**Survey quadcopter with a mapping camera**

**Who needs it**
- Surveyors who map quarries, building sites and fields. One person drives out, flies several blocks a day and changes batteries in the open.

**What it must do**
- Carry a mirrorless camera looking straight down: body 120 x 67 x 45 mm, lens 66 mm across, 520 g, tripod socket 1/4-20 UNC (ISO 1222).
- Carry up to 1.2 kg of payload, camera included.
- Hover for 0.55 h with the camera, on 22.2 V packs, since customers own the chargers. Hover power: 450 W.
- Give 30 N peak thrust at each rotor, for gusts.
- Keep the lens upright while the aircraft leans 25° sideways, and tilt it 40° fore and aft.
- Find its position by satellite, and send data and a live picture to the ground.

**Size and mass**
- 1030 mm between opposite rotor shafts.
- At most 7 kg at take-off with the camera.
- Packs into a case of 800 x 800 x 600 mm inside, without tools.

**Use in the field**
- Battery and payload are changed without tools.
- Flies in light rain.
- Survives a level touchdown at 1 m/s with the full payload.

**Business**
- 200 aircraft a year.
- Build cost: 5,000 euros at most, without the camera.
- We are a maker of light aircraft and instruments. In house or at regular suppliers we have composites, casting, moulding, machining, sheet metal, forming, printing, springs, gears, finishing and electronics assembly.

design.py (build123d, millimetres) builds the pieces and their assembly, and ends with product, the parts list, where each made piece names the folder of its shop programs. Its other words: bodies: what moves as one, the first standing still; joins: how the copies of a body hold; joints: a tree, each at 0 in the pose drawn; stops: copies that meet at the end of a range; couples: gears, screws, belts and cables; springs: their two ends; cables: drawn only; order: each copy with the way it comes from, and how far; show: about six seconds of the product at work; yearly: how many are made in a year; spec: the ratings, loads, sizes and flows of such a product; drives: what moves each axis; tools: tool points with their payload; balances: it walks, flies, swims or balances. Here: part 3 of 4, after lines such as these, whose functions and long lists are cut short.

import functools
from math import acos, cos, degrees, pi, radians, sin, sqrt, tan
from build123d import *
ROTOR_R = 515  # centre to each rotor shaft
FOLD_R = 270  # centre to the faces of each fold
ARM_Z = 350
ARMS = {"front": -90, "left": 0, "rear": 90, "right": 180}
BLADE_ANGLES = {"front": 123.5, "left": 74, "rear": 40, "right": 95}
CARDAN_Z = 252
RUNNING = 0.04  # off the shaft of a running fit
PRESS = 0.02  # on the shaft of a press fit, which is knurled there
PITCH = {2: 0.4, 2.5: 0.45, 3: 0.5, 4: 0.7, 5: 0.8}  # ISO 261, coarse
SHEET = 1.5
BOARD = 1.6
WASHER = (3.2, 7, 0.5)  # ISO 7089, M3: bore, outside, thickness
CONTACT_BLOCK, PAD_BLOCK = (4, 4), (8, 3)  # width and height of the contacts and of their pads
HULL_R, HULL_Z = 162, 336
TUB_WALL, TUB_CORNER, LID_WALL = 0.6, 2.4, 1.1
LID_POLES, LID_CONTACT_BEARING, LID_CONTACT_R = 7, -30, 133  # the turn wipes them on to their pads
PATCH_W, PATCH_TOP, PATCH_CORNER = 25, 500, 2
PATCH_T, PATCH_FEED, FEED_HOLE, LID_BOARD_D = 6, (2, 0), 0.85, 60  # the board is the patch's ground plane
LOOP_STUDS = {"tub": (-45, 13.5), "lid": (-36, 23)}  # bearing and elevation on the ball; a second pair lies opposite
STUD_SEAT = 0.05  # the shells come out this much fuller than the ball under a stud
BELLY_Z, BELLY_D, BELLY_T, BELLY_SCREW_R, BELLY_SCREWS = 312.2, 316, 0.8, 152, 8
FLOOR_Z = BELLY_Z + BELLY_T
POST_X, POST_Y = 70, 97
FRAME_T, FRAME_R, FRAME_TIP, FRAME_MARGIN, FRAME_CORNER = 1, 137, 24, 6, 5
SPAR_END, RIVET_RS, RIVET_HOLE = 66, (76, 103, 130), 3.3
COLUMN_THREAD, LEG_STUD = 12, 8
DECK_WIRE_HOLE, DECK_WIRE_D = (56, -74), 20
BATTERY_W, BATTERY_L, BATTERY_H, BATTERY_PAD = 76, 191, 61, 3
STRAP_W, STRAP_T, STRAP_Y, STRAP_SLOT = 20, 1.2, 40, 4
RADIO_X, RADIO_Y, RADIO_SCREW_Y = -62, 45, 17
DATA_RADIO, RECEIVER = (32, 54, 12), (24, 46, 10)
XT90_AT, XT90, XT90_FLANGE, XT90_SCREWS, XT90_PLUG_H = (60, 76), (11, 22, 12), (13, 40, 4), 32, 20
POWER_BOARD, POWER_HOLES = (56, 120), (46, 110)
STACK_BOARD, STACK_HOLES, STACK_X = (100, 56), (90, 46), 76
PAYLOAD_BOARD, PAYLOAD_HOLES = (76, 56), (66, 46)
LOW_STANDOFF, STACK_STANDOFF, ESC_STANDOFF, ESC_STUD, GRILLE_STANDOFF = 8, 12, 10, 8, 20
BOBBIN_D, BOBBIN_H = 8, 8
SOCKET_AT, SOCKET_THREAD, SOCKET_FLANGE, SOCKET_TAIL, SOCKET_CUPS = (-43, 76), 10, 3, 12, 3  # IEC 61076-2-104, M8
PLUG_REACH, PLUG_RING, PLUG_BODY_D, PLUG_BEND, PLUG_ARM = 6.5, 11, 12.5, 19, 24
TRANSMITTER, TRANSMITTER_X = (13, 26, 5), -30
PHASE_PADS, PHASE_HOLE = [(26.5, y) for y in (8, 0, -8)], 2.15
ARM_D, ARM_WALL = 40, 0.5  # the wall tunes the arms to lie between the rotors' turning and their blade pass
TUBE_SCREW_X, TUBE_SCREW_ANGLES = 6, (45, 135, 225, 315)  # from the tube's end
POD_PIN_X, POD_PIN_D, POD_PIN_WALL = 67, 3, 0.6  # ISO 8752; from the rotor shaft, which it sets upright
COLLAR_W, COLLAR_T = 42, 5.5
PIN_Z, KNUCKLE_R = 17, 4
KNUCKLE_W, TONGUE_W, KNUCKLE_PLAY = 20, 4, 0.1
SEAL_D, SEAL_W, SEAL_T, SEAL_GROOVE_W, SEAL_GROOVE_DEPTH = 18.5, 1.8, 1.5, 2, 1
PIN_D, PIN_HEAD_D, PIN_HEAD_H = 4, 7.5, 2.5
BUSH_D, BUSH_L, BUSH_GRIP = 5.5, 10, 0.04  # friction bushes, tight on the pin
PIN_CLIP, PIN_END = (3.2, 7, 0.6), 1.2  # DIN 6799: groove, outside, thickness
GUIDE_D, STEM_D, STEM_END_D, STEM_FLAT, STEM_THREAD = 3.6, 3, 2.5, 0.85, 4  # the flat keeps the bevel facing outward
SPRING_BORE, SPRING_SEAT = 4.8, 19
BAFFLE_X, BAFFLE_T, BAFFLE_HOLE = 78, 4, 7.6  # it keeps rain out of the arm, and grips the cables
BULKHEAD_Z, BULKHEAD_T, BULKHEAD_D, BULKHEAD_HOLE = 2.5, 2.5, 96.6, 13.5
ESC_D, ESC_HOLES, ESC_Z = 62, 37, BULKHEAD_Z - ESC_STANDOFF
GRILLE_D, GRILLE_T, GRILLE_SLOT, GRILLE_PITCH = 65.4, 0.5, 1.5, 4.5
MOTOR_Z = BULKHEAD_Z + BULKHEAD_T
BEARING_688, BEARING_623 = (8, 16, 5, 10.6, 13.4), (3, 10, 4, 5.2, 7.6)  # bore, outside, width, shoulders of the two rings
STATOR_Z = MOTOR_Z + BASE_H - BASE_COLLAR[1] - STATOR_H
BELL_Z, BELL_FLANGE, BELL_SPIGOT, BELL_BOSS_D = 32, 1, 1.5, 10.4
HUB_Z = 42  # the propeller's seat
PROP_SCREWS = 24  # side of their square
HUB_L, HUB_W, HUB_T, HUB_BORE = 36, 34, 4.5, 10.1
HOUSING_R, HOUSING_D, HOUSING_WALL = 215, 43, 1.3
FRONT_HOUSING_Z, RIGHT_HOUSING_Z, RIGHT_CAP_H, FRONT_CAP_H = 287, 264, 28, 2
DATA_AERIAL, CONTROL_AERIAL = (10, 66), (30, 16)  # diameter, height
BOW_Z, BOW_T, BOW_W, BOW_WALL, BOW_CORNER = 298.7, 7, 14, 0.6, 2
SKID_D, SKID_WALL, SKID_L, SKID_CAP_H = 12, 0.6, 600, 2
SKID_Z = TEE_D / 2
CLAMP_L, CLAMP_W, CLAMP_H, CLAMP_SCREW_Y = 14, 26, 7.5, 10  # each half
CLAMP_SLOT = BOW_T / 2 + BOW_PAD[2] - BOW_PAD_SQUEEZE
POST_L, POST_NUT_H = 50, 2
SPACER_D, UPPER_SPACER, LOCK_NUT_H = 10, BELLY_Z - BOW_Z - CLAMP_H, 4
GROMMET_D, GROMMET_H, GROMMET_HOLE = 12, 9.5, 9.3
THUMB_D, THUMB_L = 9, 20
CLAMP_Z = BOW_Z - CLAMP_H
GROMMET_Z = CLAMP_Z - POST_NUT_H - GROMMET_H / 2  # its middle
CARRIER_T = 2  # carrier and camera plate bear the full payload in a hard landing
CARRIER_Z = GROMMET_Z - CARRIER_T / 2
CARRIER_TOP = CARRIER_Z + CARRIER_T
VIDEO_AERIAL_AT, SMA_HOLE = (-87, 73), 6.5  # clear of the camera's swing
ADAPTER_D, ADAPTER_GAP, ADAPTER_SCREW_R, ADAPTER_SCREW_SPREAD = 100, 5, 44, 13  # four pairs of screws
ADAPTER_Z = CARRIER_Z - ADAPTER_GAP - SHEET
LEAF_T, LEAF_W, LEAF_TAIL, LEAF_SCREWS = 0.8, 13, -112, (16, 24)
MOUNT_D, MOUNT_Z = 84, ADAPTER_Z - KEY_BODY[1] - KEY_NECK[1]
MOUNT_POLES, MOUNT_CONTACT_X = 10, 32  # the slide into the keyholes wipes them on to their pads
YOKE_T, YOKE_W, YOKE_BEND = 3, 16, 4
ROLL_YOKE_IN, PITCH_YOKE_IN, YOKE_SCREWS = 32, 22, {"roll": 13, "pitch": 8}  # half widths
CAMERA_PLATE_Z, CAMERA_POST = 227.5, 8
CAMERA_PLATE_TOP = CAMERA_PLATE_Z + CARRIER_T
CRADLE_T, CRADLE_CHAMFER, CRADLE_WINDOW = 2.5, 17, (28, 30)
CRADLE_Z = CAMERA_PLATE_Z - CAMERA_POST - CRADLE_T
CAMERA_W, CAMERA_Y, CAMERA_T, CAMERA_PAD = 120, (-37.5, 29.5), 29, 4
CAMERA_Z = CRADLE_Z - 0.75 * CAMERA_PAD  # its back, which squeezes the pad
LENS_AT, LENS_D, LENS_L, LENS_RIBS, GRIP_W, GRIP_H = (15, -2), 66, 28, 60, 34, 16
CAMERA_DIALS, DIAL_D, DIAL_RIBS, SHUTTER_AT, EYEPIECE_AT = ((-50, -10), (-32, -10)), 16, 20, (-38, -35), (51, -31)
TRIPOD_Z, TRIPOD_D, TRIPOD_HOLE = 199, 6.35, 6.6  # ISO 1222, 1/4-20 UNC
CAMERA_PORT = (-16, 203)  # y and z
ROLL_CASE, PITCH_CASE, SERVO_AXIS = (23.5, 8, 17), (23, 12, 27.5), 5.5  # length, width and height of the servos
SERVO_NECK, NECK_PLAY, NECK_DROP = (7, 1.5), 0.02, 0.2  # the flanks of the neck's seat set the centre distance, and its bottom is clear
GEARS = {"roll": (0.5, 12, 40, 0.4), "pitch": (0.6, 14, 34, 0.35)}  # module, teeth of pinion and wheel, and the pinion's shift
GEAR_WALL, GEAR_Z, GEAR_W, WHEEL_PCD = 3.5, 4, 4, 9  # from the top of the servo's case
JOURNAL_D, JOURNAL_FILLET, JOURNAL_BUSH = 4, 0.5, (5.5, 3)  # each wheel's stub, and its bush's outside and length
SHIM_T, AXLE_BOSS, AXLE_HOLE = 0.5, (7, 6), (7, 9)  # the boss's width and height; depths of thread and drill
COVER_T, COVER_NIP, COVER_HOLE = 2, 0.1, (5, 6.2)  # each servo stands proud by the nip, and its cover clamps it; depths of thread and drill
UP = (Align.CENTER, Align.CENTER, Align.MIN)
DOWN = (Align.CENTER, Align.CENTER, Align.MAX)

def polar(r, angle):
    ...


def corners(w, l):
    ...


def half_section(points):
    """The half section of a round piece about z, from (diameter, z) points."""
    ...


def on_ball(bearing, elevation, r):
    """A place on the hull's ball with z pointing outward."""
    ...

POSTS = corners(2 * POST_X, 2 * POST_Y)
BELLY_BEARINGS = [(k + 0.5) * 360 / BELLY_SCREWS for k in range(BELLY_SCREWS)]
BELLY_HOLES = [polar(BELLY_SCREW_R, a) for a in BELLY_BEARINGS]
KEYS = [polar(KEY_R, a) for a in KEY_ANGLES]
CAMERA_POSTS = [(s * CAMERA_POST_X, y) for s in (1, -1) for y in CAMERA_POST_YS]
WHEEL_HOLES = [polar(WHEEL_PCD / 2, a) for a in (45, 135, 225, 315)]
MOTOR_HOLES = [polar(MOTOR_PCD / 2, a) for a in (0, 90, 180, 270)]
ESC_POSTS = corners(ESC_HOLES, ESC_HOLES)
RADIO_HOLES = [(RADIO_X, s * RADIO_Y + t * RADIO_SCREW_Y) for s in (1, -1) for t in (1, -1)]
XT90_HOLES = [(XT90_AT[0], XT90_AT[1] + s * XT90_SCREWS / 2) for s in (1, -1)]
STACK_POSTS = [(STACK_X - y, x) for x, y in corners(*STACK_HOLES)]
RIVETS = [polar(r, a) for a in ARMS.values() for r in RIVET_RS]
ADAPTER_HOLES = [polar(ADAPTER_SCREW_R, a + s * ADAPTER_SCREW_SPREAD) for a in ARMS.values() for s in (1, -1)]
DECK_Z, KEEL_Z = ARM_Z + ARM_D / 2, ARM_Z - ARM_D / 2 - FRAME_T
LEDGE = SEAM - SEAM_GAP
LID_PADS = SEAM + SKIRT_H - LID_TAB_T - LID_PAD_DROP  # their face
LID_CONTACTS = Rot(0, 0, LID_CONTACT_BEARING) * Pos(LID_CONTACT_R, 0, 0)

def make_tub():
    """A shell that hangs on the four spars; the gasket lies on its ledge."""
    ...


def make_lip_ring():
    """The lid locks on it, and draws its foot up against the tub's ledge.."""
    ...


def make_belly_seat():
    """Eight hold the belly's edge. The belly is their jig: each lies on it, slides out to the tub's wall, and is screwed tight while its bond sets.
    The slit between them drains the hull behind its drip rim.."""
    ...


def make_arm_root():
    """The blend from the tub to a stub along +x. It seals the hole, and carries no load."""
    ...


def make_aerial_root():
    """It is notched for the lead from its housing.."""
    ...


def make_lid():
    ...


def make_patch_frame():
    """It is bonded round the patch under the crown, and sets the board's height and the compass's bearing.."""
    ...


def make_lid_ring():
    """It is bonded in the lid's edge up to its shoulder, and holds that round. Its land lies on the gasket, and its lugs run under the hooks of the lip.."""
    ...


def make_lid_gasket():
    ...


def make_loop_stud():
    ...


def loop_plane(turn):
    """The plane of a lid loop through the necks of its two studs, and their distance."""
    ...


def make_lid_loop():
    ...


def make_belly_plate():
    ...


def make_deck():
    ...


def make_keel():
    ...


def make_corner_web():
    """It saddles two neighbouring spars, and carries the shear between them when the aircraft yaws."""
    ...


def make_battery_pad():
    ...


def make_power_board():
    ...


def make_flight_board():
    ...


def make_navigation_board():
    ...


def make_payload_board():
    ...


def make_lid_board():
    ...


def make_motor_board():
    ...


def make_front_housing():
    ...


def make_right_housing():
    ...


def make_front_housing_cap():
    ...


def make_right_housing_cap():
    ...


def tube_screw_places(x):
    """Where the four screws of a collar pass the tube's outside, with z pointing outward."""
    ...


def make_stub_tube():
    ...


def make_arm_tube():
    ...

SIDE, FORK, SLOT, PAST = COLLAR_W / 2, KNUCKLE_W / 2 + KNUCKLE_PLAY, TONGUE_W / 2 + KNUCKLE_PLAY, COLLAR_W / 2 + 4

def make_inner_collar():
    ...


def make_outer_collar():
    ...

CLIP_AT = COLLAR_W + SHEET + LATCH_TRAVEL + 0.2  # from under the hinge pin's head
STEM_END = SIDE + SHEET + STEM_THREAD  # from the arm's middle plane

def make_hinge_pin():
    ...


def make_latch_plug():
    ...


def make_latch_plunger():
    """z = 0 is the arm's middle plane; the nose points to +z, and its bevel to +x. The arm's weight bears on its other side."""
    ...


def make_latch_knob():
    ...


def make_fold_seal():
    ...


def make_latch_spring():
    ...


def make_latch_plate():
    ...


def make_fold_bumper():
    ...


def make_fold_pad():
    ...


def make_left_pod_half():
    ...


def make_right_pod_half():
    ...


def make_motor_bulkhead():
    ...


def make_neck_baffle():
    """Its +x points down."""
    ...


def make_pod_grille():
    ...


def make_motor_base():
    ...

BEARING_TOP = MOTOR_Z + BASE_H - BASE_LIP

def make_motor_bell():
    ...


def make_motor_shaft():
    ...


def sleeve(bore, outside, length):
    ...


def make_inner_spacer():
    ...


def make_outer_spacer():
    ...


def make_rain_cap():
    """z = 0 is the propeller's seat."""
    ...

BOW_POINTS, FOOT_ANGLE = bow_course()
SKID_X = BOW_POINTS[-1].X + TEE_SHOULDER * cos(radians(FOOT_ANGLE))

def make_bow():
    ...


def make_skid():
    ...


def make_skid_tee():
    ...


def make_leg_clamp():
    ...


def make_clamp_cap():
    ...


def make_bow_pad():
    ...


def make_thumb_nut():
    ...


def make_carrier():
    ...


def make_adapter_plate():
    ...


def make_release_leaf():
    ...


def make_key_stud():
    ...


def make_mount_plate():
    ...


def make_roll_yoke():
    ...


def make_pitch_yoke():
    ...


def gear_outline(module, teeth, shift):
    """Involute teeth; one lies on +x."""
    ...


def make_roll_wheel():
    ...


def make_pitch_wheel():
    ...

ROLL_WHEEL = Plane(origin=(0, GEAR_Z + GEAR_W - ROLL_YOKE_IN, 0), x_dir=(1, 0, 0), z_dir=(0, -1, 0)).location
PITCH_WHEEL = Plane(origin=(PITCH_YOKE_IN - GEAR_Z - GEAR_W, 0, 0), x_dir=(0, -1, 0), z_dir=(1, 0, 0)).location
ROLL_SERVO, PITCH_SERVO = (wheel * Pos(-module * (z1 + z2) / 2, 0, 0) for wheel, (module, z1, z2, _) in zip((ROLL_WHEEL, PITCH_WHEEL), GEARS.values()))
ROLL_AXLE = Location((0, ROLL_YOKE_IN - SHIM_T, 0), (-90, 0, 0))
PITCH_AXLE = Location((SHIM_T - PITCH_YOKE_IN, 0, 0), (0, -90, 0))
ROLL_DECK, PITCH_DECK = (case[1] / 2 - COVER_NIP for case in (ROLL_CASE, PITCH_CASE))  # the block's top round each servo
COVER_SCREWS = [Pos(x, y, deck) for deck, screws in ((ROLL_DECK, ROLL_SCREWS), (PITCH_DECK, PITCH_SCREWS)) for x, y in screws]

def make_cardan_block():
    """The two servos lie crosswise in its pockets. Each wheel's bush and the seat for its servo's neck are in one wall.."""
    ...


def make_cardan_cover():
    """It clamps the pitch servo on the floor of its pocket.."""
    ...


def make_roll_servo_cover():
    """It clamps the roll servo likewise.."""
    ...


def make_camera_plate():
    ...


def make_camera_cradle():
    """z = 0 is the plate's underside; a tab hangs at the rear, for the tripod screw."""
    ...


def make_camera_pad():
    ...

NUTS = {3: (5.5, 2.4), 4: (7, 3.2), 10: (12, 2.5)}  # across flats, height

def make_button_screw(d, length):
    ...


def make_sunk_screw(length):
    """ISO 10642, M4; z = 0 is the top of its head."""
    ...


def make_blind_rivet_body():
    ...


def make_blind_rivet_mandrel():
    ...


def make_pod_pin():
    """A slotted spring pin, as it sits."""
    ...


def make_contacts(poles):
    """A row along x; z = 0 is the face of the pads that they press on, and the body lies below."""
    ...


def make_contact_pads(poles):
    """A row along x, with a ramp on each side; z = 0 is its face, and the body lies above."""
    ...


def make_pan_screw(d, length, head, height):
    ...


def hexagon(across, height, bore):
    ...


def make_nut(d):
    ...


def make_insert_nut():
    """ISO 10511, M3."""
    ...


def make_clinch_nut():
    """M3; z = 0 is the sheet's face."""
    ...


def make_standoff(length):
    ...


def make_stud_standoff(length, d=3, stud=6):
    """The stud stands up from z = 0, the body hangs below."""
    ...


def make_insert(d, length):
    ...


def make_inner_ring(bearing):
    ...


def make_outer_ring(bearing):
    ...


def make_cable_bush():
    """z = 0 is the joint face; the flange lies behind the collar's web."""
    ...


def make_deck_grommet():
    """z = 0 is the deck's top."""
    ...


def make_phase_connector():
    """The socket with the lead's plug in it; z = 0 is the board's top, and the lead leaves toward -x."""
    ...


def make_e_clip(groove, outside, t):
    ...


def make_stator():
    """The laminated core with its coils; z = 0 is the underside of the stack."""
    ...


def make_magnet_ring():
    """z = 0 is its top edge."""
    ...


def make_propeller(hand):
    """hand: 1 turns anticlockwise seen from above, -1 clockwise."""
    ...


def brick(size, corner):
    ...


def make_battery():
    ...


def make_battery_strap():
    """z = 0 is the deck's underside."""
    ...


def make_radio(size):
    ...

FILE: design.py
def make_battery_socket():
    """An XT90 panel socket; z = 0 is the flange's underside."""
    with BuildPart() as socket:
        add(brick(XT90_FLANGE, 3))
        with Locations((0, 0, -XT90[2])):
            add(brick(XT90, 2))
        with Locations((0, 0, XT90_FLANGE[2] - 10)):
            add(brick((XT90[0] - 2, XT90[1] - 2, 10), 1.5), mode=Mode.SUBTRACT)
        with Locations((0, XT90_SCREWS / 2), (0, -XT90_SCREWS / 2)):
            Hole(3 / 2)  # M3
    return socket.part


def make_battery_plug():
    with BuildPart() as plug:
        add(brick((*XT90[:2], XT90_PLUG_H), 2))
        with Locations((0, 0, -9.5)):
            add(brick((XT90[0] - 2 + PRESS, XT90[1] - 2 + PRESS, 9.5), 1.5))
    return plug.part


def make_bobbin():
    """z = 0 is its lower face."""
    with BuildPart() as bobbin:
        Cylinder(BOBBIN_D / 2, BOBBIN_H, align=UP)
        Cylinder(3 / 2, 6, align=DOWN)
        with Locations((0, 0, BOBBIN_H)):
            Hole(3 / 2, 4)  # M3
    return bobbin.part


def make_payload_socket():
    """An M8 panel socket; z = 0 is the belly's underside. Shell, insert and contacts are drawn in one"""
    with BuildPart() as socket:
        Cylinder(6.5, SOCKET_FLANGE, align=DOWN)
        Cylinder(SOCKET_THREAD / 2, SOCKET_TAIL, align=UP)
        with Locations((0, 0, -SOCKET_FLANGE)):
            Cylinder(8 / 2, PLUG_REACH + 0.5, align=UP, mode=Mode.SUBTRACT)
        with Locations(*at(corners(2.5, 2.5), SOCKET_TAIL)):
            Cylinder(0.7, SOCKET_CUPS, align=UP)
    return socket.part

def make_payload_plug():
    """An angled M8 plug; z = 0 is its front end. The coupling ring is drawn in one with the body"""
    r = PLUG_BODY_D / 2
    with BuildPart() as plug:
        ring = [(0, 0), (8, 0), (8, -PLUG_REACH), (10, -PLUG_REACH), (10, -PLUG_RING)]
        revolve(half_section(ring + [(2 * r, -PLUG_RING), (2 * r, -PLUG_BEND - r), (0, -PLUG_BEND - r)]), Axis.Z)
        fillet(plug.edges().sort_by(Axis.Z)[0], 3)
        with Locations(Location((0, 0, -PLUG_BEND), (0, 90, 0))):
            Cylinder(r - 0.8, PLUG_ARM, align=UP)
    return plug.part


def make_satellite_patch():
    with BuildPart() as patch:
        add(brick((PATCH_W, PATCH_W, PATCH_T - 0.3), PATCH_CORNER))
        Box(PATCH_W - 6, PATCH_W - 6, PATCH_T, align=UP)
        with Locations(PATCH_FEED):
            Cylinder((FEED_HOLE - RUNNING) / 2, BOARD + 0.5, align=DOWN)
        with Locations((*PATCH_FEED, PATCH_T)):  # the feed pin's soldered head
            Cone(1.5, 0.8, 0.5, align=UP)
    return patch.part


def make_aerial(size):
    with BuildPart() as aerial:
        Cylinder(size[0] / 2, size[1], align=UP)
        fillet(aerial.edges().sort_by(Axis.Z)[-1], 2)
    return aerial.part


def make_video_aerial():
    """z = 0 is the carrier's underside; an SMA bulkhead thread stands up."""
    with BuildPart() as aerial:
        revolve(half_section([(0, 7), (6.35, 7), (6.35, 0), (8, 0), (8, -10), (13, -10), (13, -13), (7, -45), (6, -61), (0, -62)]), Axis.Z)
    return aerial.part


def make_grommet():
    high, low = GROMMET_H / 2, CARRIER_T / 2
    upper = [(GROMMET_HOLE, low), (GROMMET_D, low), (GROMMET_D, high - 1.5), (GROMMET_D - 2, high), (4.2, high)]
    with BuildPart() as grommet:
        revolve(half_section(upper + [(d, -z) for d, z in upper[::-1]]), Axis.Z)
    return grommet.part


def make_skid_cap():
    with BuildPart() as cap:
        Cylinder(SKID_D / 2, SKID_CAP_H, align=UP)
        fillet(cap.edges().sort_by(Axis.Z)[-1], 1.2)
        Cylinder(SKID_D / 2 - SKID_WALL - 0.4, 10, align=DOWN)
        with Locations(*[(0, 0, -z) for z in (2, 5, 8)]):
            Cylinder(SKID_D / 2 - SKID_WALL + 0.2, 1.2)  # ribs
    return cap.part


def make_servo_case(size):
    with BuildPart() as case:
        with Locations((size[0] / 2 - SERVO_AXIS, 0, 0)):
            Box(*size, align=DOWN)
        Cylinder(SERVO_NECK[0] / 2, SERVO_NECK[1], align=UP)
        with Locations((0, 0, SERVO_NECK[1])):
            Hole(2.03, 4.5)
    return case.part


def make_servo_pinion(axis):
    """The output shaft with its pinion; a gap between teeth lies on +x."""
    module, teeth, _, shift = GEARS[axis]
    with BuildPart() as pinion:
        revolve(half_section([(0, -2.9), (4, -2.9), (4, 2), (5, 2), (5, GEAR_Z), (0, GEAR_Z)]), Axis.Z)
        with BuildSketch(Plane.XY.offset(GEAR_Z - 0.2)):
            add(gear_outline(module, teeth, shift), rotation=180 / teeth)
        extrude(amount=GEAR_W)
    return pinion.part


def make_camera():
    """Lens down; z = 0 is its back."""
    (top, base), front = CAMERA_Y, -CAMERA_T
    r, grip_x = LENS_D / 2, (GRIP_W - CAMERA_W) / 2 + 4
    lens = [(0, 0), (r - 2, 0), (r - 2, 4), (r, 4), (r, 7), (r - 1, 7), (r - 1, 8), (r, 8), (r, 17), (r - 1, 17), (r - 1, 18), (r + 0.5, 18), (r + 0.5, 24), (r - 2, 25), (r - 3, LENS_L), (21, LENS_L), (21, LENS_L - 2), (12, LENS_L - 3), (0, LENS_L - 2)]
    with BuildPart() as camera:
        with BuildSketch(Plane.XZ.offset(-base)) as plan:
            Polygon((CAMERA_W / 2, 0), (-CAMERA_W / 2, 0), (-CAMERA_W / 2, front + 5), (grip_x - GRIP_W / 2 + 5, front - GRIP_H), (grip_x + GRIP_W / 2, front - GRIP_H), (grip_x + GRIP_W / 2 + 1, front), (CAMERA_W / 2, front), align=None)
            fillet(plan.vertices(), 5)
        extrude(amount=base - top, dir=(0, -1, 0))
        fillet(camera.faces().filter_by(Axis.Y).edges(), 1.5)
        with Locations((*LENS_AT, front)):
            add(revolve(half_section([(2 * x, -z) for x, z in lens]), Axis.Z, mode=Mode.PRIVATE))
        with BuildSketch(Plane.XY.offset(front - 18)):  # ribs of the focusing ring
            with Locations(LENS_AT), PolarLocations(r + 0.5, LENS_RIBS):
                Rectangle(0.8, 1.4)
        extrude(amount=-7, mode=Mode.SUBTRACT)
        deck = Plane.XZ.offset(-top)
        with BuildSketch(deck):  # two knurled dials, the shutter button's collar and the hot shoe
            with Locations(*CAMERA_DIALS):
                Circle(DIAL_D / 2)
                with PolarLocations(DIAL_D / 2, DIAL_RIBS):
                    Rectangle(0.8, 1.2, mode=Mode.SUBTRACT)
            with Locations(SHUTTER_AT):
                Circle(6.5)
            with Locations((LENS_AT[0] + 2, -14)):
                Rectangle(20, 19)
        extrude(amount=2)
        with BuildSketch(deck.offset(2)):
            with Locations(SHUTTER_AT):
                Circle(3.5)
        extrude(amount=1.2)
        with BuildSketch(deck):  # the function button
            with Locations((SHUTTER_AT[0] - 12, SHUTTER_AT[1] + 1)):
                Circle(2.2)
        extrude(amount=0.8)
        with BuildSketch():  # the viewfinder's eyepiece
            with Locations(EYEPIECE_AT):
                RectangleRounded(14, 10, 2)
                RectangleRounded(9, 6, 1, mode=Mode.SUBTRACT)
        extrude(amount=2.5)
        with BuildSketch(Plane.YZ.offset(CAMERA_W / 2)):  # the bay of the sockets
            with Locations((CAMERA_PORT[0] + 4, CAMERA_PORT[1] - CAMERA_Z)):
                RectangleRounded(38, 13, 2)
            with Locations((CAMERA_PORT[0], CAMERA_PORT[1] - CAMERA_Z)):
                Rectangle(12, 7, mode=Mode.SUBTRACT)
        extrude(amount=-1, mode=Mode.SUBTRACT)
        with BuildSketch(deck.offset(2)):
            with Locations((LENS_AT[0] + 2, -12.5)):
                Rectangle(14, 17)
        extrude(amount=-1.5, mode=Mode.SUBTRACT)
        with BuildSketch(deck):  # the seam of the flash
            with Locations((-9, -14)):
                Rectangle(23, 20)
                Rectangle(22, 19, mode=Mode.SUBTRACT)
        extrude(amount=-0.5, mode=Mode.SUBTRACT)
        with Locations(Location((LENS_AT[0], base, TRIPOD_Z - CAMERA_Z), (-90, 0, 0))):
            Hole(TRIPOD_D / 2, 6.5)
        with Locations((CAMERA_W / 2, CAMERA_PORT[0], CAMERA_PORT[1] - CAMERA_Z)):
            Box(12, 7, 2, mode=Mode.SUBTRACT)  # socket for supply, trigger and video
    return camera.part


def make_camera_plug():
    """An angled plug; x = 0 is the camera's side."""
    with BuildPart() as plug:
        Box(5.5, 7, 2, align=(Align.MAX, Align.CENTER, Align.CENTER))
        Box(9, 12, 7, align=(Align.MIN, Align.CENTER, Align.CENTER))
        with Locations(Location((5, 0, 0), (-90, 0, 0))):
            Cylinder(2.6, 16, align=UP)
    return plug.part


def make_tripod_screw():
    with BuildPart() as screw:
        Cylinder(7, 3, align=UP)
        Cylinder(TRIPOD_D / 2, 6.5, align=DOWN)
        with Locations((0, 0, 3)):
            Box(14, 1.6, 1.5, align=DOWN, mode=Mode.SUBTRACT)
    return screw.part


# ---------------------------------------------------------------- places

FLIP, TO_Y, FROM_Y = Rot(180, 0, 0), Rot(-90, 0, 0), Rot(90, 0, 0)
HULL, CARDAN = Pos(0, 0, HULL_Z), Pos(0, 0, CARDAN_Z)
FOLDS = [Rot(0, 0, a) * Pos(FOLD_R, 0, ARM_Z) for a in ARMS.values()]
PODS = [Rot(0, 0, a) * Pos(ROTOR_R, 0, ARM_Z) for a in ARMS.values()]
ROTORS = [Pos(*polar(ROTOR_R, a), ARM_Z) * Rot(0, 0, BLADE_ANGLES[arm]) for arm, a in ARMS.items()]
FRONT, RIGHT = Rot(0, 0, ARMS["front"]), Rot(0, 0, ARMS["right"])
DECK_TOP, KEEL_TOP = DECK_Z + FRAME_T, KEEL_Z + FRAME_T
LEG_STANDOFF = KEEL_Z - FLOOR_Z
WEBS = [Pos(0, 0, ARM_Z) * turn for turn in (Location(), Rot(0, 180, 0), Rot(0, 0, 180), FLIP)]
POWER_Z = KEEL_TOP + LOW_STANDOFF
STACK = Pos(STACK_X, 0, 0) * Rot(0, 0, 90)
FLIGHT_Z = DECK_TOP + BOBBIN_H
NAVIGATION_Z = FLIGHT_Z + BOARD + STACK_STANDOFF
LID_BOARD = Pos(0, 0, PATCH_TOP - PATCH_T) * FLIP
MOTOR_BOARD = Pos(0, 0, ESC_Z) * FLIP
LID_CONTACT = HULL * LID_CONTACTS * Pos(0, 0, LID_PADS)
MOUNT_CONTACT = Pos(MOUNT_CONTACT_X, 0, MOUNT_Z + PAD_BLOCK[1]) * Rot(0, 0, 90) * FLIP
SLOT_TOP, SLOT_FLOOR = BOW_Z + CLAMP_SLOT, BOW_Z - CLAMP_SLOT
PAYLOAD_Z = CARRIER_TOP + LOW_STANDOFF
GRILLE_Z = ESC_Z - BOARD - GRILLE_STANDOFF - GRILLE_T
PLUG_Z = BELLY_Z - SOCKET_FLANGE + PLUG_REACH
STUD_PLACES = [(LOOP_STUDS[on][0] + turn, LOOP_STUDS[on][1], wall) for on, wall in (("tub", TUB_WALL), ("lid", LID_WALL)) for turn in (0, 180)]


def at(points, z, turn=Location()):
    return [Pos(x, y, z) * turn for x, y in points]


if __name__ == "__main__":
    screw = functools.cache(make_button_screw)
    insert, stud, tee, cap = functools.cache(make_insert), make_loop_stud(), make_skid_tee(), make_skid_cap()
    web, rivet, mandrel, cable_bush, pod_pin = make_corner_web(), make_blind_rivet_body(), make_blind_rivet_mandrel(), make_cable_bush(), make_pod_pin()
    belly_seat, arm_root, aerial_root = make_belly_seat(), make_arm_root(), make_aerial_root()
    leg_standoff, clamp_screw, post = make_stud_standoff(LEG_STANDOFF, 4, LEG_STUD), make_sunk_screw(16), make_sunk_screw(POST_L)
    stub, tube, inner, outer, seal = make_stub_tube(), make_arm_tube(), make_inner_collar(), make_outer_collar(), make_fold_seal()
    pin, clip, bush, plug, plunger = make_hinge_pin(), make_e_clip(*PIN_CLIP), sleeve(PIN_D - RUNNING - BUSH_GRIP, BUSH_D, BUSH_L), make_latch_plug(), make_latch_plunger()
    spring, latch, knob, bumper, pad = make_latch_spring(), make_latch_plate(), make_latch_knob(), make_fold_bumper(), make_fold_pad()
    left_half, right_half, bulkhead, grille, esc = make_left_pod_half(), make_right_pod_half(), make_motor_bulkhead(), make_pod_grille(), make_motor_board()
    esc_standoff, grille_standoff, column = make_stud_standoff(ESC_STANDOFF, 3, ESC_STUD), make_stud_standoff(GRILLE_STANDOFF), hexagon(7, ARM_D, 4)
    insert_nut, clinch_nut, connector, baffle = make_insert_nut(), make_clinch_nut(), make_phase_connector(), make_neck_baffle()
    washer, wheel_bush = sleeve(*WASHER), sleeve(JOURNAL_D, JOURNAL_BUSH[0] + PRESS, JOURNAL_BUSH[1])
    base, stator, ring, bell, shaft = make_motor_base(), make_stator(), make_magnet_ring(), make_motor_bell(), make_motor_shaft()
    inner_688, outer_688, inner_623, outer_623 = (make(size) for size in (BEARING_688, BEARING_623) for make in (make_inner_ring, make_outer_ring))
    inner_spacer, outer_spacer, shaft_washer = make_inner_spacer(), make_outer_spacer(), sleeve(5.3, 10, 1)
    rain_cap, ccw, cw, loop = make_rain_cap(), make_propeller(1), make_propeller(-1), make_lid_loop()
    bow, skid, clamp, clamp_cap, grommet, thumb_nut = make_bow(), make_skid(), make_leg_clamp(), make_clamp_cap(), make_grommet(), make_thumb_nut()
    upper_spacer, lock_nut, bow_pad, thin_nut = sleeve(4.2, SPACER_D, UPPER_SPACER), sleeve(4, SPACER_D, LOCK_NUT_H), make_bow_pad(), hexagon(7, POST_NUT_H, 4)
    low_standoff, stack_standoff, bobbin, strap = make_standoff(LOW_STANDOFF), make_standoff(STACK_STANDOFF), make_bobbin(), make_battery_strap()
    adapter_spacer, camera_post, key_stud, shim = sleeve(3.2, 6, ADAPTER_GAP), sleeve(3, 6, CAMERA_POST), make_key_stud(), sleeve(3, 6, SHIM_T)
    wheel_screw = make_pan_screw(2, 6, 4, 1.6)
    servos, wheels, axles = ([CARDAN * place for place in pair] for pair in ((ROLL_SERVO, PITCH_SERVO), (ROLL_WHEEL, PITCH_WHEEL), (ROLL_AXLE, PITCH_AXLE)))
    bearing_heights = (MOTOR_Z, BEARING_TOP - BEARING_688[2])
    clamp_holes = [(x, y + s * CLAMP_SCREW_Y) for x, y in POSTS for s in (1, -1)]

    assembly = Compound(children=[
        HULL * make_tub(),  # Tub-1
        HULL * make_lip_ring(),  # Lip ring-1
        *[HULL * Rot(0, 0, a) * belly_seat for a in BELLY_BEARINGS],  # Belly seat
        *[HULL * Rot(0, 0, ARMS[arm]) * arm_root for arm in ("left", "rear")],  # Arm root
        *[HULL * turn * aerial_root for turn in (FRONT, RIGHT)],  # Aerial root
        HULL * make_lid(),  # Lid-1
        HULL * make_lid_ring(),  # Lid ring-1
        HULL * Pos(0, 0, LEDGE) * make_lid_gasket(),  # Lid gasket-1
        *[HULL * on_ball(b, e, HULL_R + STUD_SEAT) * stud for b, e, _ in STUD_PLACES],  # Loop stud
        *[HULL * on_ball(b, e, HULL_R - wall - 0.02) * FLIP * screw(3, 4) for b, e, wall in STUD_PLACES],  # Stud screw
        *[HULL * loop_plane(turn)[0].location * loop for turn in (0, 180)],  # Lid loop
        Pos(0, 0, PATCH_TOP - PATCH_T) * make_satellite_patch(),  # Satellite patch-1
        LID_BOARD * make_lid_board(),  # Lid board-1
        HULL * make_patch_frame(),  # Patch frame-1
        LID_CONTACT * make_contacts(LID_POLES),  # Lid contacts-1
        LID_CONTACT * make_contact_pads(LID_POLES),  # Lid pads-1
        Pos(0, 0, BELLY_Z) * make_belly_plate(),  # Belly plate-1
        *[place * insert(3, 4) for place in at(BELLY_HOLES, FLOOR_Z, FLIP)],  # Belly insert
        *[place * washer for place in at(BELLY_HOLES, BELLY_Z, FLIP)],  # Belly washer
        *[place * screw(3, 5) for place in at(BELLY_HOLES, BELLY_Z - WASHER[2], FLIP)],  # Belly screw
        Pos(0, 0, KEEL_Z) * make_keel(),  # Keel-1
        *[place * web for place in WEBS],  # Corner web
        *[place * rivet for place in at(RIVETS, KEEL_Z, FLIP)],  # Keel rivet
        *[place * mandrel for place in at(RIVETS, KEEL_Z, FLIP)],  # Keel rivet mandrel
        *[place * rivet for place in at(RIVETS, DECK_TOP)],  # Deck rivet
        *[place * mandrel for place in at(RIVETS, DECK_TOP)],  # Deck rivet mandrel
        *[place * column for place in at(POSTS, KEEL_TOP)],  # Deck column
        *[place * leg_standoff for place in at(POSTS, KEEL_Z)],  # Leg standoff
        *[place * low_standoff for place in at(corners(*POWER_HOLES), KEEL_TOP)],  # Power standoff
        *[place * screw(3, 5) for place in at(corners(*POWER_HOLES), KEEL_Z, FLIP) + at(corners(*POWER_HOLES), POWER_Z + BOARD)],  # Power screw
        Pos(0, 0, POWER_Z) * make_power_board(),  # Power board-1
        Pos(*SOCKET_AT, BELLY_Z) * make_payload_socket(),  # Payload socket-1
        Pos(*SOCKET_AT, FLOOR_Z) * make_nut(SOCKET_THREAD),  # Socket nut-1
        Pos(*SOCKET_AT, PLUG_Z) * make_payload_plug(),  # Payload plug-1
        Pos(0, 0, DECK_Z) * make_deck(),  # Deck-1
        Pos(*DECK_WIRE_HOLE, DECK_TOP) * make_deck_grommet(),  # Deck grommet-1
        *[place * screw(4, 8) for place in at(POSTS, DECK_TOP)],  # Deck screw
        *[place * bobbin for place in at(STACK_POSTS, FLIGHT_Z, FLIP)],  # Soft mount
        *[place * screw(3, 4) for place in at(STACK_POSTS, DECK_Z, FLIP)],  # Soft mount screw
        *[place * screw(3, 5) for place in at(STACK_POSTS, NAVIGATION_Z + BOARD)],  # Stack screw
        STACK * Pos(0, 0, NAVIGATION_Z) * make_navigation_board(),  # Navigation board-1
        *[place * stack_standoff for place in at(STACK_POSTS, FLIGHT_Z + BOARD)],  # Stack standoff
        STACK * Pos(0, 0, FLIGHT_Z) * make_flight_board(),  # Flight board-1
        Pos(RADIO_X, RADIO_Y, DECK_TOP) * make_radio(DATA_RADIO),  # Data radio-1
        Pos(RADIO_X, -RADIO_Y, DECK_TOP) * make_radio(RECEIVER),  # Control receiver-1
        Pos(*XT90_AT, DECK_TOP) * make_battery_socket(),  # Battery socket-1
        *[place * screw(3, 5) for place in at(RADIO_HOLES + XT90_HOLES, DECK_Z, FLIP)],  # Unit screw
        Pos(0, 0, DECK_TOP) * make_battery_pad(),  # Battery pad-1
        Pos(0, 0, DECK_TOP + BATTERY_PAD) * make_battery(),  # Battery-1
        *[Pos(0, s * STRAP_Y, DECK_Z) * strap for s in (1, -1)],  # Battery strap
        Pos(*XT90_AT, DECK_TOP + XT90_FLANGE[2]) * make_battery_plug(),  # Battery plug-1
        HULL * FRONT * make_front_housing(),  # Front housing-1
        FRONT * Pos(HOUSING_R, 0, FRONT_HOUSING_Z) * make_front_housing_cap(),  # Front housing cap-1
        FRONT * Pos(HOUSING_R, 0, FRONT_HOUSING_Z) * make_aerial(CONTROL_AERIAL),  # Control aerial-1
        HULL * RIGHT * make_right_housing(),  # Right housing-1
        RIGHT * Pos(HOUSING_R, 0, RIGHT_HOUSING_Z) * make_right_housing_cap(),  # Right housing cap-1
        RIGHT * Pos(HOUSING_R, 0, RIGHT_HOUSING_Z - RIGHT_CAP_H + 3) * make_aerial(DATA_AERIAL),  # Data aerial-1
        *[fold * Pos(SPAR_END - FOLD_R, 0, 0) * stub for fold in FOLDS],  # Stub tube
        *[fold * inner for fold in FOLDS],  # Inner collar
        *[fold * place * screw(2.5, 4) for fold in FOLDS for place in tube_screw_places(-COLLAR_T - TUBE_SCREW_X)],  # Stub screw
        *[fold * Pos(-SEAL_GROOVE_DEPTH, 0, 0) * Rot(0, 90, 0) * seal for fold in FOLDS],  # Fold seal
        *[fold * bumper for fold in FOLDS],  # Fold bumper
        *[fold * Pos(0, SIDE, -PIN_Z) * TO_Y * pin for fold in FOLDS],  # Hinge pin
        *[fold * Pos(0, SIDE - CLIP_AT, -PIN_Z) * FROM_Y * clip for fold in FOLDS],  # Pin clip
        *[fold * Pos(0, SIDE, PIN_Z) * TO_Y * plug for fold in FOLDS],  # Latch plug
        *[fold * Pos(0, 0, PIN_Z) * TO_Y * plunger for fold in FOLDS],  # Latch plunger
        *[fold * Pos(0, -SPRING_SEAT, PIN_Z) * TO_Y * spring for fold in FOLDS],  # Latch spring
        *[fold * Pos(0, -SIDE, 0) * FROM_Y * latch for fold in FOLDS],  # Latch plate
        *[fold * Pos(0, -SIDE - SHEET, PIN_Z) * FROM_Y * knob for fold in FOLDS],  # Latch knob
        *[fold * outer for fold in FOLDS],  # Outer collar
        *[fold * Rot(0, turn, 0) * cable_bush for fold in FOLDS for turn in (-90, 90)],  # Cable bush
        *[fold * Pos(0, y, -PIN_Z) * TO_Y * bush for fold in FOLDS for y in (KNUCKLE_W / 2 - BUSH_L, -KNUCKLE_W / 2)],  # Hinge bush
        FOLDS[0] * Pos(COLLAR_T, 0, 0) * tube,  # Front arm tube-1
        *[fold * Pos(COLLAR_T, 0, 0) * tube for fold in FOLDS[1:]],  # Arm tube
        *[fold * place * screw(2.5, 4) for fold in FOLDS for place in tube_screw_places(COLLAR_T + TUBE_SCREW_X)],  # Arm screw
        *[fold * pad for fold in FOLDS],  # Fold pad
        *[seat * left_half for seat in PODS],  # Left pod half
        *[seat * right_half for seat in PODS],  # Right pod half
        *[seat * Pos(-POD_PIN_X, 0, 0) * TO_Y * pod_pin for seat in PODS],  # Pod pin
        *[seat * Pos(0, 0, BULKHEAD_Z) * bulkhead for seat in PODS],  # Motor bulkhead
        *[seat * Pos(-BAFFLE_X, 0, 0) * Rot(0, 90, 0) * baffle for seat in PODS],  # Neck baffle
        *[seat * place * esc_standoff for seat in PODS for place in at(ESC_POSTS, BULKHEAD_Z)],  # Board standoff
        *[seat * place * insert_nut for seat in PODS for place in at(ESC_POSTS, MOTOR_Z)],  # Standoff nut
        *[seat * MOTOR_BOARD * esc for seat in PODS],  # Motor board
        *[seat * place * connector for seat in PODS for place in at(PHASE_PADS, ESC_Z)],  # Phase connector
        *[seat * place * grille_standoff for seat in PODS for place in at(ESC_POSTS, ESC_Z - BOARD)],  # Grille standoff
        *[seat * Pos(0, 0, GRILLE_Z) * grille for seat in PODS],  # Pod grille
        *[seat * place * screw(3, 5) for seat in PODS for place in at(ESC_POSTS, GRILLE_Z, FLIP)],  # Grille screw
        *[seat * Pos(0, 0, MOTOR_Z) * base for seat in PODS],  # Motor base
        *[seat * place * screw(4, 10) for seat in PODS for place in at(MOTOR_HOLES, BULKHEAD_Z, FLIP)],  # Motor screw
        *[seat * Pos(0, 0, STATOR_Z) * stator for seat in PODS],  # Stator
        *[seat * Pos(0, 0, z) * outer_688 for seat in PODS for z in bearing_heights],  # Motor bearing outer ring
        *[seat * Pos(0, 0, MOTOR_Z + BEARING_688[2]) * outer_spacer for seat in PODS],  # Outer spacer
        *[rotor * Pos(0, 0, z) * inner_688 for rotor in ROTORS for z in bearing_heights],  # Motor bearing inner ring
        *[rotor * Pos(0, 0, MOTOR_Z + BEARING_688[2]) * inner_spacer for rotor in ROTORS],  # Inner spacer
        *[rotor * bell for rotor in ROTORS],  # Motor bell
        *[rotor * Pos(0, 0, BELL_Z) * ring for rotor in ROTORS],  # Magnet ring
        *[rotor * shaft for rotor in ROTORS],  # Motor shaft
        *[rotor * Pos(0, 0, MOTOR_Z - 1) * shaft_washer for rotor in ROTORS],  # Shaft washer
        *[rotor * Pos(0, 0, MOTOR_Z - 1) * FLIP * screw(5, 8) for rotor in ROTORS],  # Shaft screw
        *[rotor * Pos(0, 0, HUB_Z) * rain_cap for rotor in ROTORS],  # Rain cap
        *[rotor * Pos(0, 0, HUB_Z) * ccw for rotor in ROTORS[0::2]],  # Propeller CCW
        *[rotor * Pos(0, 0, HUB_Z) * cw for rotor in ROTORS[1::2]],  # Propeller CW
        *[rotor * place * washer for rotor in ROTORS for place in at(corners(PROP_SCREWS, PROP_SCREWS), HUB_Z + HUB_T)],  # Propeller washer
        *[rotor * place * screw(3, 12) for rotor in ROTORS for place in at(corners(PROP_SCREWS, PROP_SCREWS), HUB_Z + HUB_T + WASHER[2])],  # Propeller screw
        *[place * post for place in at(POSTS, SLOT_FLOOR)],  # Post
        *[place * upper_spacer for place in at(POSTS, BELLY_Z - UPPER_SPACER)],  # Upper spacer
        *[Pos(0, s * POST_Y, BOW_Z) * bow for s in (1, -1)],  # Bow
        *[Pos(x, y, SKID_Z) * Rot(0, (FOOT_ANGLE - 90) * x / SKID_X, 0) * tee for x, y in corners(2 * SKID_X, 2 * POST_Y)],  # Skid tee
        *[Pos(s * SKID_X, 0, SKID_Z) * skid for s in (1, -1)],  # Skid
        *[Pos(x, y, SKID_Z) * (TO_Y if y > 0 else FROM_Y) * cap for x, y in corners(2 * SKID_X, SKID_L)],  # Skid cap
        *[place * clamp for place in at(POSTS, BOW_Z + CLAMP_H, FLIP)],  # Leg clamp
        *[place * clamp_screw for place in at(POSTS, SLOT_TOP, FLIP)],  # Leg screw
        *[place * bow_pad for place in at(POSTS, SLOT_TOP, FLIP) + at(POSTS, SLOT_FLOOR)],  # Bow pad
        *[place * clamp_cap for place in at(POSTS, CLAMP_Z)],  # Clamp cap
        *[place * screw(3, 14) for place in at(clamp_holes, CLAMP_Z, FLIP)],  # Clamp screw
        *[place * thin_nut for place in at(POSTS, CLAMP_Z, FLIP)],  # Post nut
        *[place * grommet for place in at(POSTS, GROMMET_Z)],  # Payload damper
        *[place * lock_nut for place in at(POSTS, GROMMET_Z - GROMMET_H / 2, FLIP)],  # Lock nut
        *[place * thumb_nut for place in at(POSTS, GROMMET_Z - GROMMET_H / 2 - LOCK_NUT_H - THUMB_L)],  # Thumb nut
        Pos(0, 0, CARRIER_Z) * make_carrier(),  # Carrier-1
        Pos(TRANSMITTER_X, 0, CARRIER_TOP) * brick(TRANSMITTER, 1),  # Video transmitter-1
        Pos(*VIDEO_AERIAL_AT, CARRIER_Z) * make_video_aerial(),  # Video aerial-1
        Pos(*VIDEO_AERIAL_AT, CARRIER_TOP) * hexagon(8, 2, 6.35),  # Aerial nut-1
        *[place * low_standoff for place in at(corners(*PAYLOAD_HOLES), CARRIER_TOP)],  # Payload standoff
        *[place * screw(3, 5) for place in at(corners(*PAYLOAD_HOLES), CARRIER_Z, FLIP) + at(corners(*PAYLOAD_HOLES), PAYLOAD_Z + BOARD)],  # Payload screw

        Pos(0, 0, PAYLOAD_Z) * make_payload_board(),  # Payload board-1
        *[place * adapter_spacer for place in at(ADAPTER_HOLES, ADAPTER_Z + SHEET)],  # Adapter spacer
        Pos(0, 0, ADAPTER_Z) * make_adapter_plate(),  # Adapter plate-1
        *[place * screw(3, 14) for place in at(ADAPTER_HOLES, ADAPTER_Z, FLIP)],  # Adapter screw
        *[place * insert_nut for place in at(ADAPTER_HOLES, CARRIER_TOP)],  # Adapter nut
        *[Pos(x, 0, ADAPTER_Z) * FLIP * clinch_nut for x in LEAF_SCREWS],  # Leaf nut
        Pos(0, 0, ADAPTER_Z + SHEET) * make_release_leaf(),  # Release leaf-1
        *[Pos(x, 0, ADAPTER_Z + SHEET + LEAF_T) * screw(3, 4) for x in LEAF_SCREWS],  # Leaf screw
        MOUNT_CONTACT * make_contacts(MOUNT_POLES),  # Mount contacts-1
        MOUNT_CONTACT * make_contact_pads(MOUNT_POLES),  # Mount pads-1
        Pos(0, 0, MOUNT_Z) * make_mount_plate(),  # Mount plate-1
        *[place * key_stud for place in at(KEYS, MOUNT_Z + SHEET)],  # Key stud
        *[place * screw(3, 5) for place in at(KEYS, MOUNT_Z, FLIP)],  # Key screw
        Plane(origin=(0, 0, MOUNT_Z), x_dir=(0, -1, 0), z_dir=(0, 0, -1)).location * make_roll_yoke(),  # Roll yoke-1
        *[Pos(0, s * YOKE_SCREWS["roll"], MOUNT_Z + SHEET) * screw(3, 5) for s in (1, -1)],  # Roll yoke screw
        CARDAN * make_cardan_block(),  # Cardan block-1
        CARDAN * Pos(0, 0, PITCH_DECK + COVER_NIP) * make_cardan_cover(),  # Cardan cover-1
        CARDAN * Pos(0, 0, ROLL_DECK + COVER_NIP) * make_roll_servo_cover(),  # Roll servo cover-1
        *[CARDAN * place * Pos(0, 0, COVER_NIP + COVER_T) * screw(2.5, 6) for place in COVER_SCREWS],  # Cover screw
        servos[0] * make_servo_case(ROLL_CASE),  # Roll servo-1
        servos[0] * make_servo_pinion("roll"),  # Roll servo pinion-1
        servos[1] * make_servo_case(PITCH_CASE),  # Pitch servo-1
        servos[1] * make_servo_pinion("pitch"),  # Pitch servo pinion-1
        wheels[0] * make_roll_wheel(),  # Roll wheel-1
        wheels[1] * make_pitch_wheel(),  # Pitch wheel-1
        *[place * Pos(0, 0, GEAR_WALL - JOURNAL_BUSH[1]) * wheel_bush for place in wheels],  # Wheel bush
        *[place * hole * wheel_screw for place in wheels for hole in at(WHEEL_HOLES, GEAR_Z + GEAR_W + YOKE_T)],  # Wheel screw
        *[place * shim for place in axles],  # Axle shim
        *[place * Pos(0, 0, SHIM_T) * inner_623 for place in axles],  # Axle bearing inner ring
        *[place * Pos(0, 0, SHIM_T) * outer_623 for place in axles],  # Axle bearing outer ring
        *[place * Pos(0, 0, SHIM_T + BEARING_623[2]) * screw(3, 10) for place in axles],  # Axle screw
        Pos(0, 0, CAMERA_PLATE_TOP) * make_pitch_yoke(),  # Pitch yoke-1
        Pos(0, 0, CAMERA_PLATE_Z) * make_camera_plate(),  # Camera plate-1
        *[Pos(s * YOKE_SCREWS["pitch"], 0, CAMERA_PLATE_Z) * FLIP * screw(3, 5) for s in (1, -1)],  # Pitch yoke screw
        *[place * camera_post for place in at(CAMERA_POSTS, CRADLE_Z + CRADLE_T)],  # Camera post
        *[place * screw(3, 6) for place in at(CAMERA_POSTS, CRADLE_Z, FLIP)],  # Cradle screw
        *[place * screw(3, 5) for place in at(CAMERA_POSTS, CAMERA_PLATE_TOP)],  # Camera post screw
        Pos(0, 0, CRADLE_Z) * make_camera_cradle(),  # Camera cradle-1
        Pos(0, 0, CRADLE_Z - CAMERA_PAD) * make_camera_pad(),  # Camera pad-1
        Pos(0, 0, CAMERA_Z) * make_camera(),  # Camera-1
        Pos(CAMERA_W / 2, *CAMERA_PORT) * make_camera_plug(),  # Camera plug-1
        Pos(LENS_AT[0], CAMERA_Y[1] + CRADLE_T, TRIPOD_Z) * TO_Y * make_tripod_screw(),  # Tripod screw-1
    ])


# ---------------------------------------------------------------- product


def some(name, count, group=0):
    """The names of that many copies; group counts sets of them from 0."""
    return [f"{name}-{group * count + k + 1}" for k in range(count)]


def spot(place, *point):
    return [round(v, 3) for v in (place * Pos(*point)).position]


def way(place, *direction):
    return [round(b - a, 4) for a, b in zip(spot(place, 0, 0, 0), spot(place, *direction))]


def made(folder, material, finish, **more):
    return {"folder": folder, "material": material, "finish": finish, **more}


def bought(name, material, finish, grams, *threads, **more):
    return {"bought": name, "material": material, "finish": finish, "grams": grams, **({"threads": list(threads)} if threads else {}), **more}


def thread(d, start, end, male=False, pitch=None):
    return {"male": male, "d": d, "pitch": pitch or PITCH[d], "from": list(start), "to": list(end)}


def put(copies, direction=None, travel=20):
    return {"put": [copies] if isinstance(copies, str) else copies, **({"from": list(direction), "travel": travel} if direction else {})}


def standoff(length):
    return bought(f"aluminium hexagon standoff M3 x {length}, tapped through", "aluminium", BLACK, round(0.052 * length, 2), thread(3, (0, 0, 0), (0, 0, length)))


def stud_standoff(length, d=3, stud=6):
    threads = thread(d, (0, 0, 0), (0, 0, stud), True), thread(d, (0, 0, -length), (0, 0, stud - length))
    return bought(f"aluminium male-female hexagon standoff M{d} x {length:g} + {stud}", "aluminium", BLACK, round(0.0078 * d * d * length, 2), *threads)


ALU, SHEET_ALU, STAINLESS, LAMINATE = "aluminium 6061-T6", "aluminium 5052-H32", "stainless steel 303", "phenolic laminate"
HARD_ALU, GEAR_STEEL = "aluminium 7075-T6", "stainless steel 420"
WHITE, BLACK = "white paint", "black anodised"
MOTOR_KIT = "frameless outrunner motor 72 x 8, 24 slots, 28 poles, 120 KV, 22.2 V, 14 A, 0.68 N m continuous, 1.1 N m peak"
SERVOS = {  # name, grams, steady torque (a third of the stall torque) and stall torque
    "Roll": ("digital servo 23.5 x 8 x 17, without ears, steel gears, potentiometer, 220 degrees, 8.4 V, 1 A, 0.52 N m, with hardened steel pinion", 9, 0.17, 0.52),
    "Pitch": ("brushless digital servo 23 x 12 x 27.5, without ears, steel gears, potentiometer, 220 degrees, 8.4 V, 2 A, 1.1 N m, with hardened steel pinion", 20, 0.37, 1.1),
}
RATIOS, MESH_EFFICIENCY = {axis: wheel / pinion for axis, (_, pinion, wheel, _) in GEARS.items()}, 0.95
RIVET = "open-end blind rivet ISO 15977, 3.2 x 6, aluminium on a steel mandrel"
PROPELLER = "carbon epoxy propeller 28 inch, in one piece, balanced"
ABOVE, BELOW = (0, 0, 1), (0, 0, -1)
ROOTS = ("Aerial root-1", "Arm root-1", "Arm root-2", "Aerial root-2")

pieces = {
    "Tub": made("tub", SHEET_ALU, WHITE, inside="black paint"),
    "Lip ring": made("lip_ring", "PA12", "white plastic"),
    "Belly seat": made("belly_seat", "PA12", "black plastic"),
    "Arm root": made("arm_root", "PA12", WHITE),
    "Aerial root": made("aerial_root", "PA12", WHITE),
    "Lid": made("lid", "ASA", "white plastic"),
    "Lid ring": made("lid_ring", "PA12", "white plastic"),
    "Patch frame": made("patch_frame", "PA12", "white plastic"),
    "Lid gasket": made("lid_gasket", "foam", "grey foam"),  # soft closed-cell EPDM, squeezed by a quarter
    "Loop stud": made("loop_stud", ALU, "dark grey anodised"),
    "Belly plate": made("belly_plate", LAMINATE, "black plastic"),
    "Deck": made("deck", ALU, BLACK),
    "Keel": made("keel", ALU, BLACK),
    "Corner web": made("corner_web", SHEET_ALU, BLACK),
    "Battery pad": made("battery_pad", "foam", "black foam"),
    "Power board": made("power_board", "FR4", "green"),
    "Flight board": made("flight_board", "FR4", "green"),
    "Navigation board": made("navigation_board", "FR4", "green"),
    "Lid board": made("lid_board", "FR4", "green"),
    "Motor board": made("motor_board", "FR4", "black"),
    "Payload board": made("payload_board", "FR4", "black"),
    "Front housing": made("front_housing", "PA12", WHITE),
    "Front housing cap": made("front_housing_cap", "PA12", WHITE),
    "Right housing": made("right_housing", "PA12", WHITE),
    "Right housing cap": made("right_housing_cap", "PA12", WHITE),
    "Stub tube": made("stub_tube", HARD_ALU, WHITE),
    "Arm tube": made("arm_tube", HARD_ALU, WHITE),
    "Front arm tube": made("arm_tube", HARD_ALU, "#f8280e paint"),
    "Inner collar": made("inner_collar", ALU, BLACK),
    "Outer collar": made("outer_collar", ALU, BLACK),
    "Hinge pin": made("hinge_pin", STAINLESS, "stainless steel"),
    "Latch plug": made("latch_plug", STAINLESS, "stainless steel"),
    "Latch plunger": made("latch_plunger", STAINLESS, "stainless steel", threads=[thread(STEM_END_D, (0, 0, -STEM_END), (0, 0, -SIDE - 1), True)]),
    "Latch knob": made("latch_knob", ALU, "clear anodised"),
    "Fold seal": made("fold_seal", "foam", "black foam"),  # soft closed-cell EPDM, squeezed by a third
    "Latch spring": made("latch_spring", "stainless spring steel 301", "stainless steel"),
    "Latch plate": made("latch_plate", ALU, "dark grey anodised"),
    "Fold bumper": made("fold_bumper", "PA12", "white plastic"),
    "Fold pad": made("fold_pad", "PA12", "black plastic"),
    "Left pod half": made("left_pod_half", "PC-ABS", WHITE),
    "Right pod half": made("right_pod_half", "PC-ABS", WHITE),
    "Motor bulkhead": made("motor_bulkhead", SHEET_ALU, BLACK),
    "Neck baffle": made("neck_baffle", "foam", "black foam"),
    "Pod grille": made("pod_grille", SHEET_ALU, BLACK),
    "Motor base": made("motor_base", ALU, BLACK),
    "Motor bell": made("motor_bell", ALU, BLACK),
    "Motor shaft": made("motor_shaft", STAINLESS, "stainless steel"),
    "Inner spacer": made("inner_spacer", ALU, "aluminium"),
    "Outer spacer": made("outer_spacer", ALU, "aluminium"),
    "Rain cap": made("rain_cap", SHEET_ALU, WHITE, inside="black paint"),
    "Bow": made("bow", HARD_ALU, BLACK),
    "Skid": made("skid", HARD_ALU, BLACK),
    "Skid tee": made("skid_tee", ALU, BLACK),
    "Leg clamp": made("leg_clamp", ALU, BLACK),
    "Clamp cap": made("clamp_cap", ALU, BLACK),
    "Bow pad": made("bow_pad", "rubber", "black rubber"),  # EPDM, 50 Shore A
    "Thumb nut": made("thumb_nut", ALU, BLACK, threads=[thread(4, (0, 0, THUMB_L), (0, 0, 0))]),
    "Carrier": made("carrier", HARD_ALU, BLACK),
    "Adapter plate": made("adapter_plate", ALU, BLACK),
    "Release leaf": made("release_leaf", "stainless spring steel 301", "stainless steel", flexible=True),
    "Mount plate": made("mount_plate", ALU, BLACK),
    "Key stud": made("key_stud", ALU, BLACK),
    "Roll yoke": made("roll_yoke", SHEET_ALU, "dark grey anodised"),
    "Pitch yoke": made("pitch_yoke", SHEET_ALU, "dark grey anodised"),
    "Roll wheel": made("roll_wheel", GEAR_STEEL, "stainless steel"),
    "Pitch wheel": made("pitch_wheel", GEAR_STEEL, "stainless steel"),
    "Cardan block": made("cardan_block", ALU, BLACK),
    "Cardan cover": made("cardan_cover", ALU, BLACK),
    "Roll servo cover": made("roll_servo_cover", ALU, BLACK),
    "Camera plate": made("camera_plate", HARD_ALU, BLACK),
    "Camera cradle": made("camera_cradle", SHEET_ALU, BLACK),
    "Camera pad": made("camera_pad", "foam", "black foam"),
    "Propeller CCW": bought(f"{PROPELLER}, anticlockwise", "carbon epoxy", "#262626 plastic", 92),
    "Propeller CW": bought(f"{PROPELLER}, clockwise", "carbon epoxy", "#262626 plastic", 92),
    "Stator": bought(MOTOR_KIT, "copper on laminated silicon steel", "copper", 126),
    "Magnet ring": bought(MOTOR_KIT, "steel ring with neodymium magnets", "blackened steel", 62),
    "Battery": bought("high-density lithium polymer battery 6S, 22.2 V, 14 Ah, 10 C, with 70 A fuse, protection board, balance lead and thermistor", "pouch cells", "dark blue plastic", 1530),
    "Battery strap": bought("hook-and-loop battery strap 20 x 350", "fabric", "black fabric", 5, flexible=True),
    "Battery socket": bought("XT90 panel socket, 90 A, keyed", "PA6", "yellow plastic", 9, *[thread(3, (0, s * XT90_SCREWS / 2, 0), (0, s * XT90_SCREWS / 2, XT90_FLANGE[2])) for s in (1, -1)]),
    "Battery plug": bought("XT90-S anti-spark plug, 90 A, keyed", "PA6", "yellow plastic", 9),
    "Data radio": bought("encrypted data radio module 2.4 GHz, 5 V 2 W", "aluminium", "aluminium", 28, *[thread(3, (0, s * RADIO_SCREW_Y, 0), (0, s * RADIO_SCREW_Y, 5)) for s in (1, -1)]),
    "Control receiver": bought("radio control receiver 2.4 GHz, 5 V 0.3 W", "ABS", "dark grey plastic", 13, *[thread(3, (0, s * RADIO_SCREW_Y, 0), (0, s * RADIO_SCREW_Y, 5)) for s in (1, -1)]),
    "Data aerial": bought("sleeve dipole antenna 2.4 GHz with coaxial lead", "ABS", "black plastic", 7),
    "Control aerial": bought("circularly polarised antenna 2.4 GHz with coaxial lead", "ABS", "black plastic", 8),
    "Video aerial": bought("stub antenna 5.8 GHz on an SMA bulkhead socket", "TPE", "black plastic", 9, thread(6.35, (0, 0, 0), (0, 0, 7), True, 0.706)),
    "Video transmitter": bought("video transmitter module 5.8 GHz, 25 mW, 7 to 24 V, 1.2 W", "aluminium", BLACK, 4),
    "Aerial nut": bought("SMA panel nut 1/4-36", "brass", "brass", 0.4, thread(6.35, (0, 0, 0), (0, 0, 2), pitch=0.706)),
    "Satellite patch": bought("GNSS ceramic patch antenna 25 x 25 x 6, pin fed, self-adhesive", "ceramic", "#b9a99a plastic", 14),
    **{f"{on} contacts": bought(f"spring contact strip, {poles} poles, 2.54 pitch, 3 A, gold plated", "PA6", "black plastic", round(0.12 * poles, 1)) for on, poles in (("Lid", LID_POLES), ("Mount", MOUNT_POLES))},
    **{f"{on} pads": bought(f"target pad strip, {poles} poles, 2.54 pitch, 3 A, gold plated", "PA6", "gold", round(0.13 * poles, 1)) for on, poles in (("Lid", LID_POLES), ("Mount", MOUNT_POLES))},
    "Payload socket": bought("sealed M8 panel socket, A coding, 4 contacts, 30 V, 3 A, IP67", "brass", "nickel", 6.3, thread(SOCKET_THREAD, (0, 0, 0), (0, 0, SOCKET_TAIL), True, 0.75), thread(8, (0, 0, -SOCKET_FLANGE), (0, 0, PLUG_REACH + 0.5 - SOCKET_FLANGE), pitch=1)),
    "Socket nut": bought("panel nut M10 x 0.75", "brass", "nickel", 1, thread(SOCKET_THREAD, (0, 0, 0), (0, 0, NUTS[SOCKET_THREAD][1]), pitch=0.75)),
    "Payload plug": bought("sealed M8 angled cable plug, A coding, 4 pins, 30 V, 3 A, IP67", "PA6", "black plastic", 6, thread(8, (0, 0, 0), (0, 0, -PLUG_REACH), True, 1)),
    "Phase connector": bought("bullet connector 2 mm, angled board socket with sleeved plug, 20 A", "brass", "gold", 0.6),
    "Deck grommet": bought("rubber grommet for a 20 mm hole, 20 x 15, 1 mm panel", "rubber", "black rubber", 2, flexible=True),
    "Soft mount": bought("rubber buffer mount 8 x 8 M3, stud and tapped hole", "rubber", "black rubber", 1.2, thread(3, (0, 0, 0), (0, 0, -6), True), thread(3, (0, 0, BOBBIN_H), (0, 0, BOBBIN_H - 4))),
    "Power standoff": standoff(LOW_STANDOFF),
    "Payload standoff": standoff(LOW_STANDOFF),
    "Stack standoff": standoff(STACK_STANDOFF),
    "Board standoff": stud_standoff(ESC_STANDOFF, 3, ESC_STUD),
    "Grille standoff": stud_standoff(GRILLE_STANDOFF),
    "Leg standoff": stud_standoff(LEG_STANDOFF, 4, LEG_STUD),
    "Deck column": bought(f"aluminium hexagon standoff M4 x {ARM_D}, tapped at both ends", "aluminium", "aluminium", 3.6, thread(4, (0, 0, 0), (0, 0, COLUMN_THREAD)), thread(4, (0, 0, ARM_D), (0, 0, ARM_D - COLUMN_THREAD))),
    **{f"{plate} rivet": bought(RIVET, "aluminium AlMg3.5", "aluminium", 0.16, set=True) for plate in ("Deck", "Keel")},
    **{f"{plate} rivet mandrel": bought(RIVET, "mild steel", "zinc steel", 0.18) for plate in ("Deck", "Keel")},
    "Pod pin": bought("slotted spring pin ISO 8752, 3 x 40", "stainless spring steel 301", "stainless steel", 1.3),
    "Lid loop": bought("O-ring 24 x 2, EPDM, stretched over two studs", "rubber EPDM", "black rubber", 0.3, flexible=True),
    "Hinge bush": bought("wrapped friction bush 4 x 5.5 x 10, 0.7 N m", "spring steel, lined with PTFE", "bronze", 0.8),  # two hold a folded arm, and brake a dropped one
    "Wheel bush": bought("wrapped composite bush 4 x 5.5 x 3", "steel, lined with bronze and PTFE", "bronze", 0.25),
    "Cable bush": bought("flanged nylon cable bush 12 x 14 x 3.5", "PA6", "black plastic", 0.2),
    "Skid cap": bought("ribbed tube plug for round tube 12", "TPE", "black plastic", 0.6),
    "Upper spacer": bought("aluminium round spacer M4 x 6, plain, outside 10", "aluminium", "aluminium", 1),
    "Lock nut": bought("round nylon nut M4, 4 high, outside 10", "PA6", "white plastic", 0.3, thread(4, (0, 0, 0), (0, 0, LOCK_NUT_H))),  # the thumb nut is jammed against it
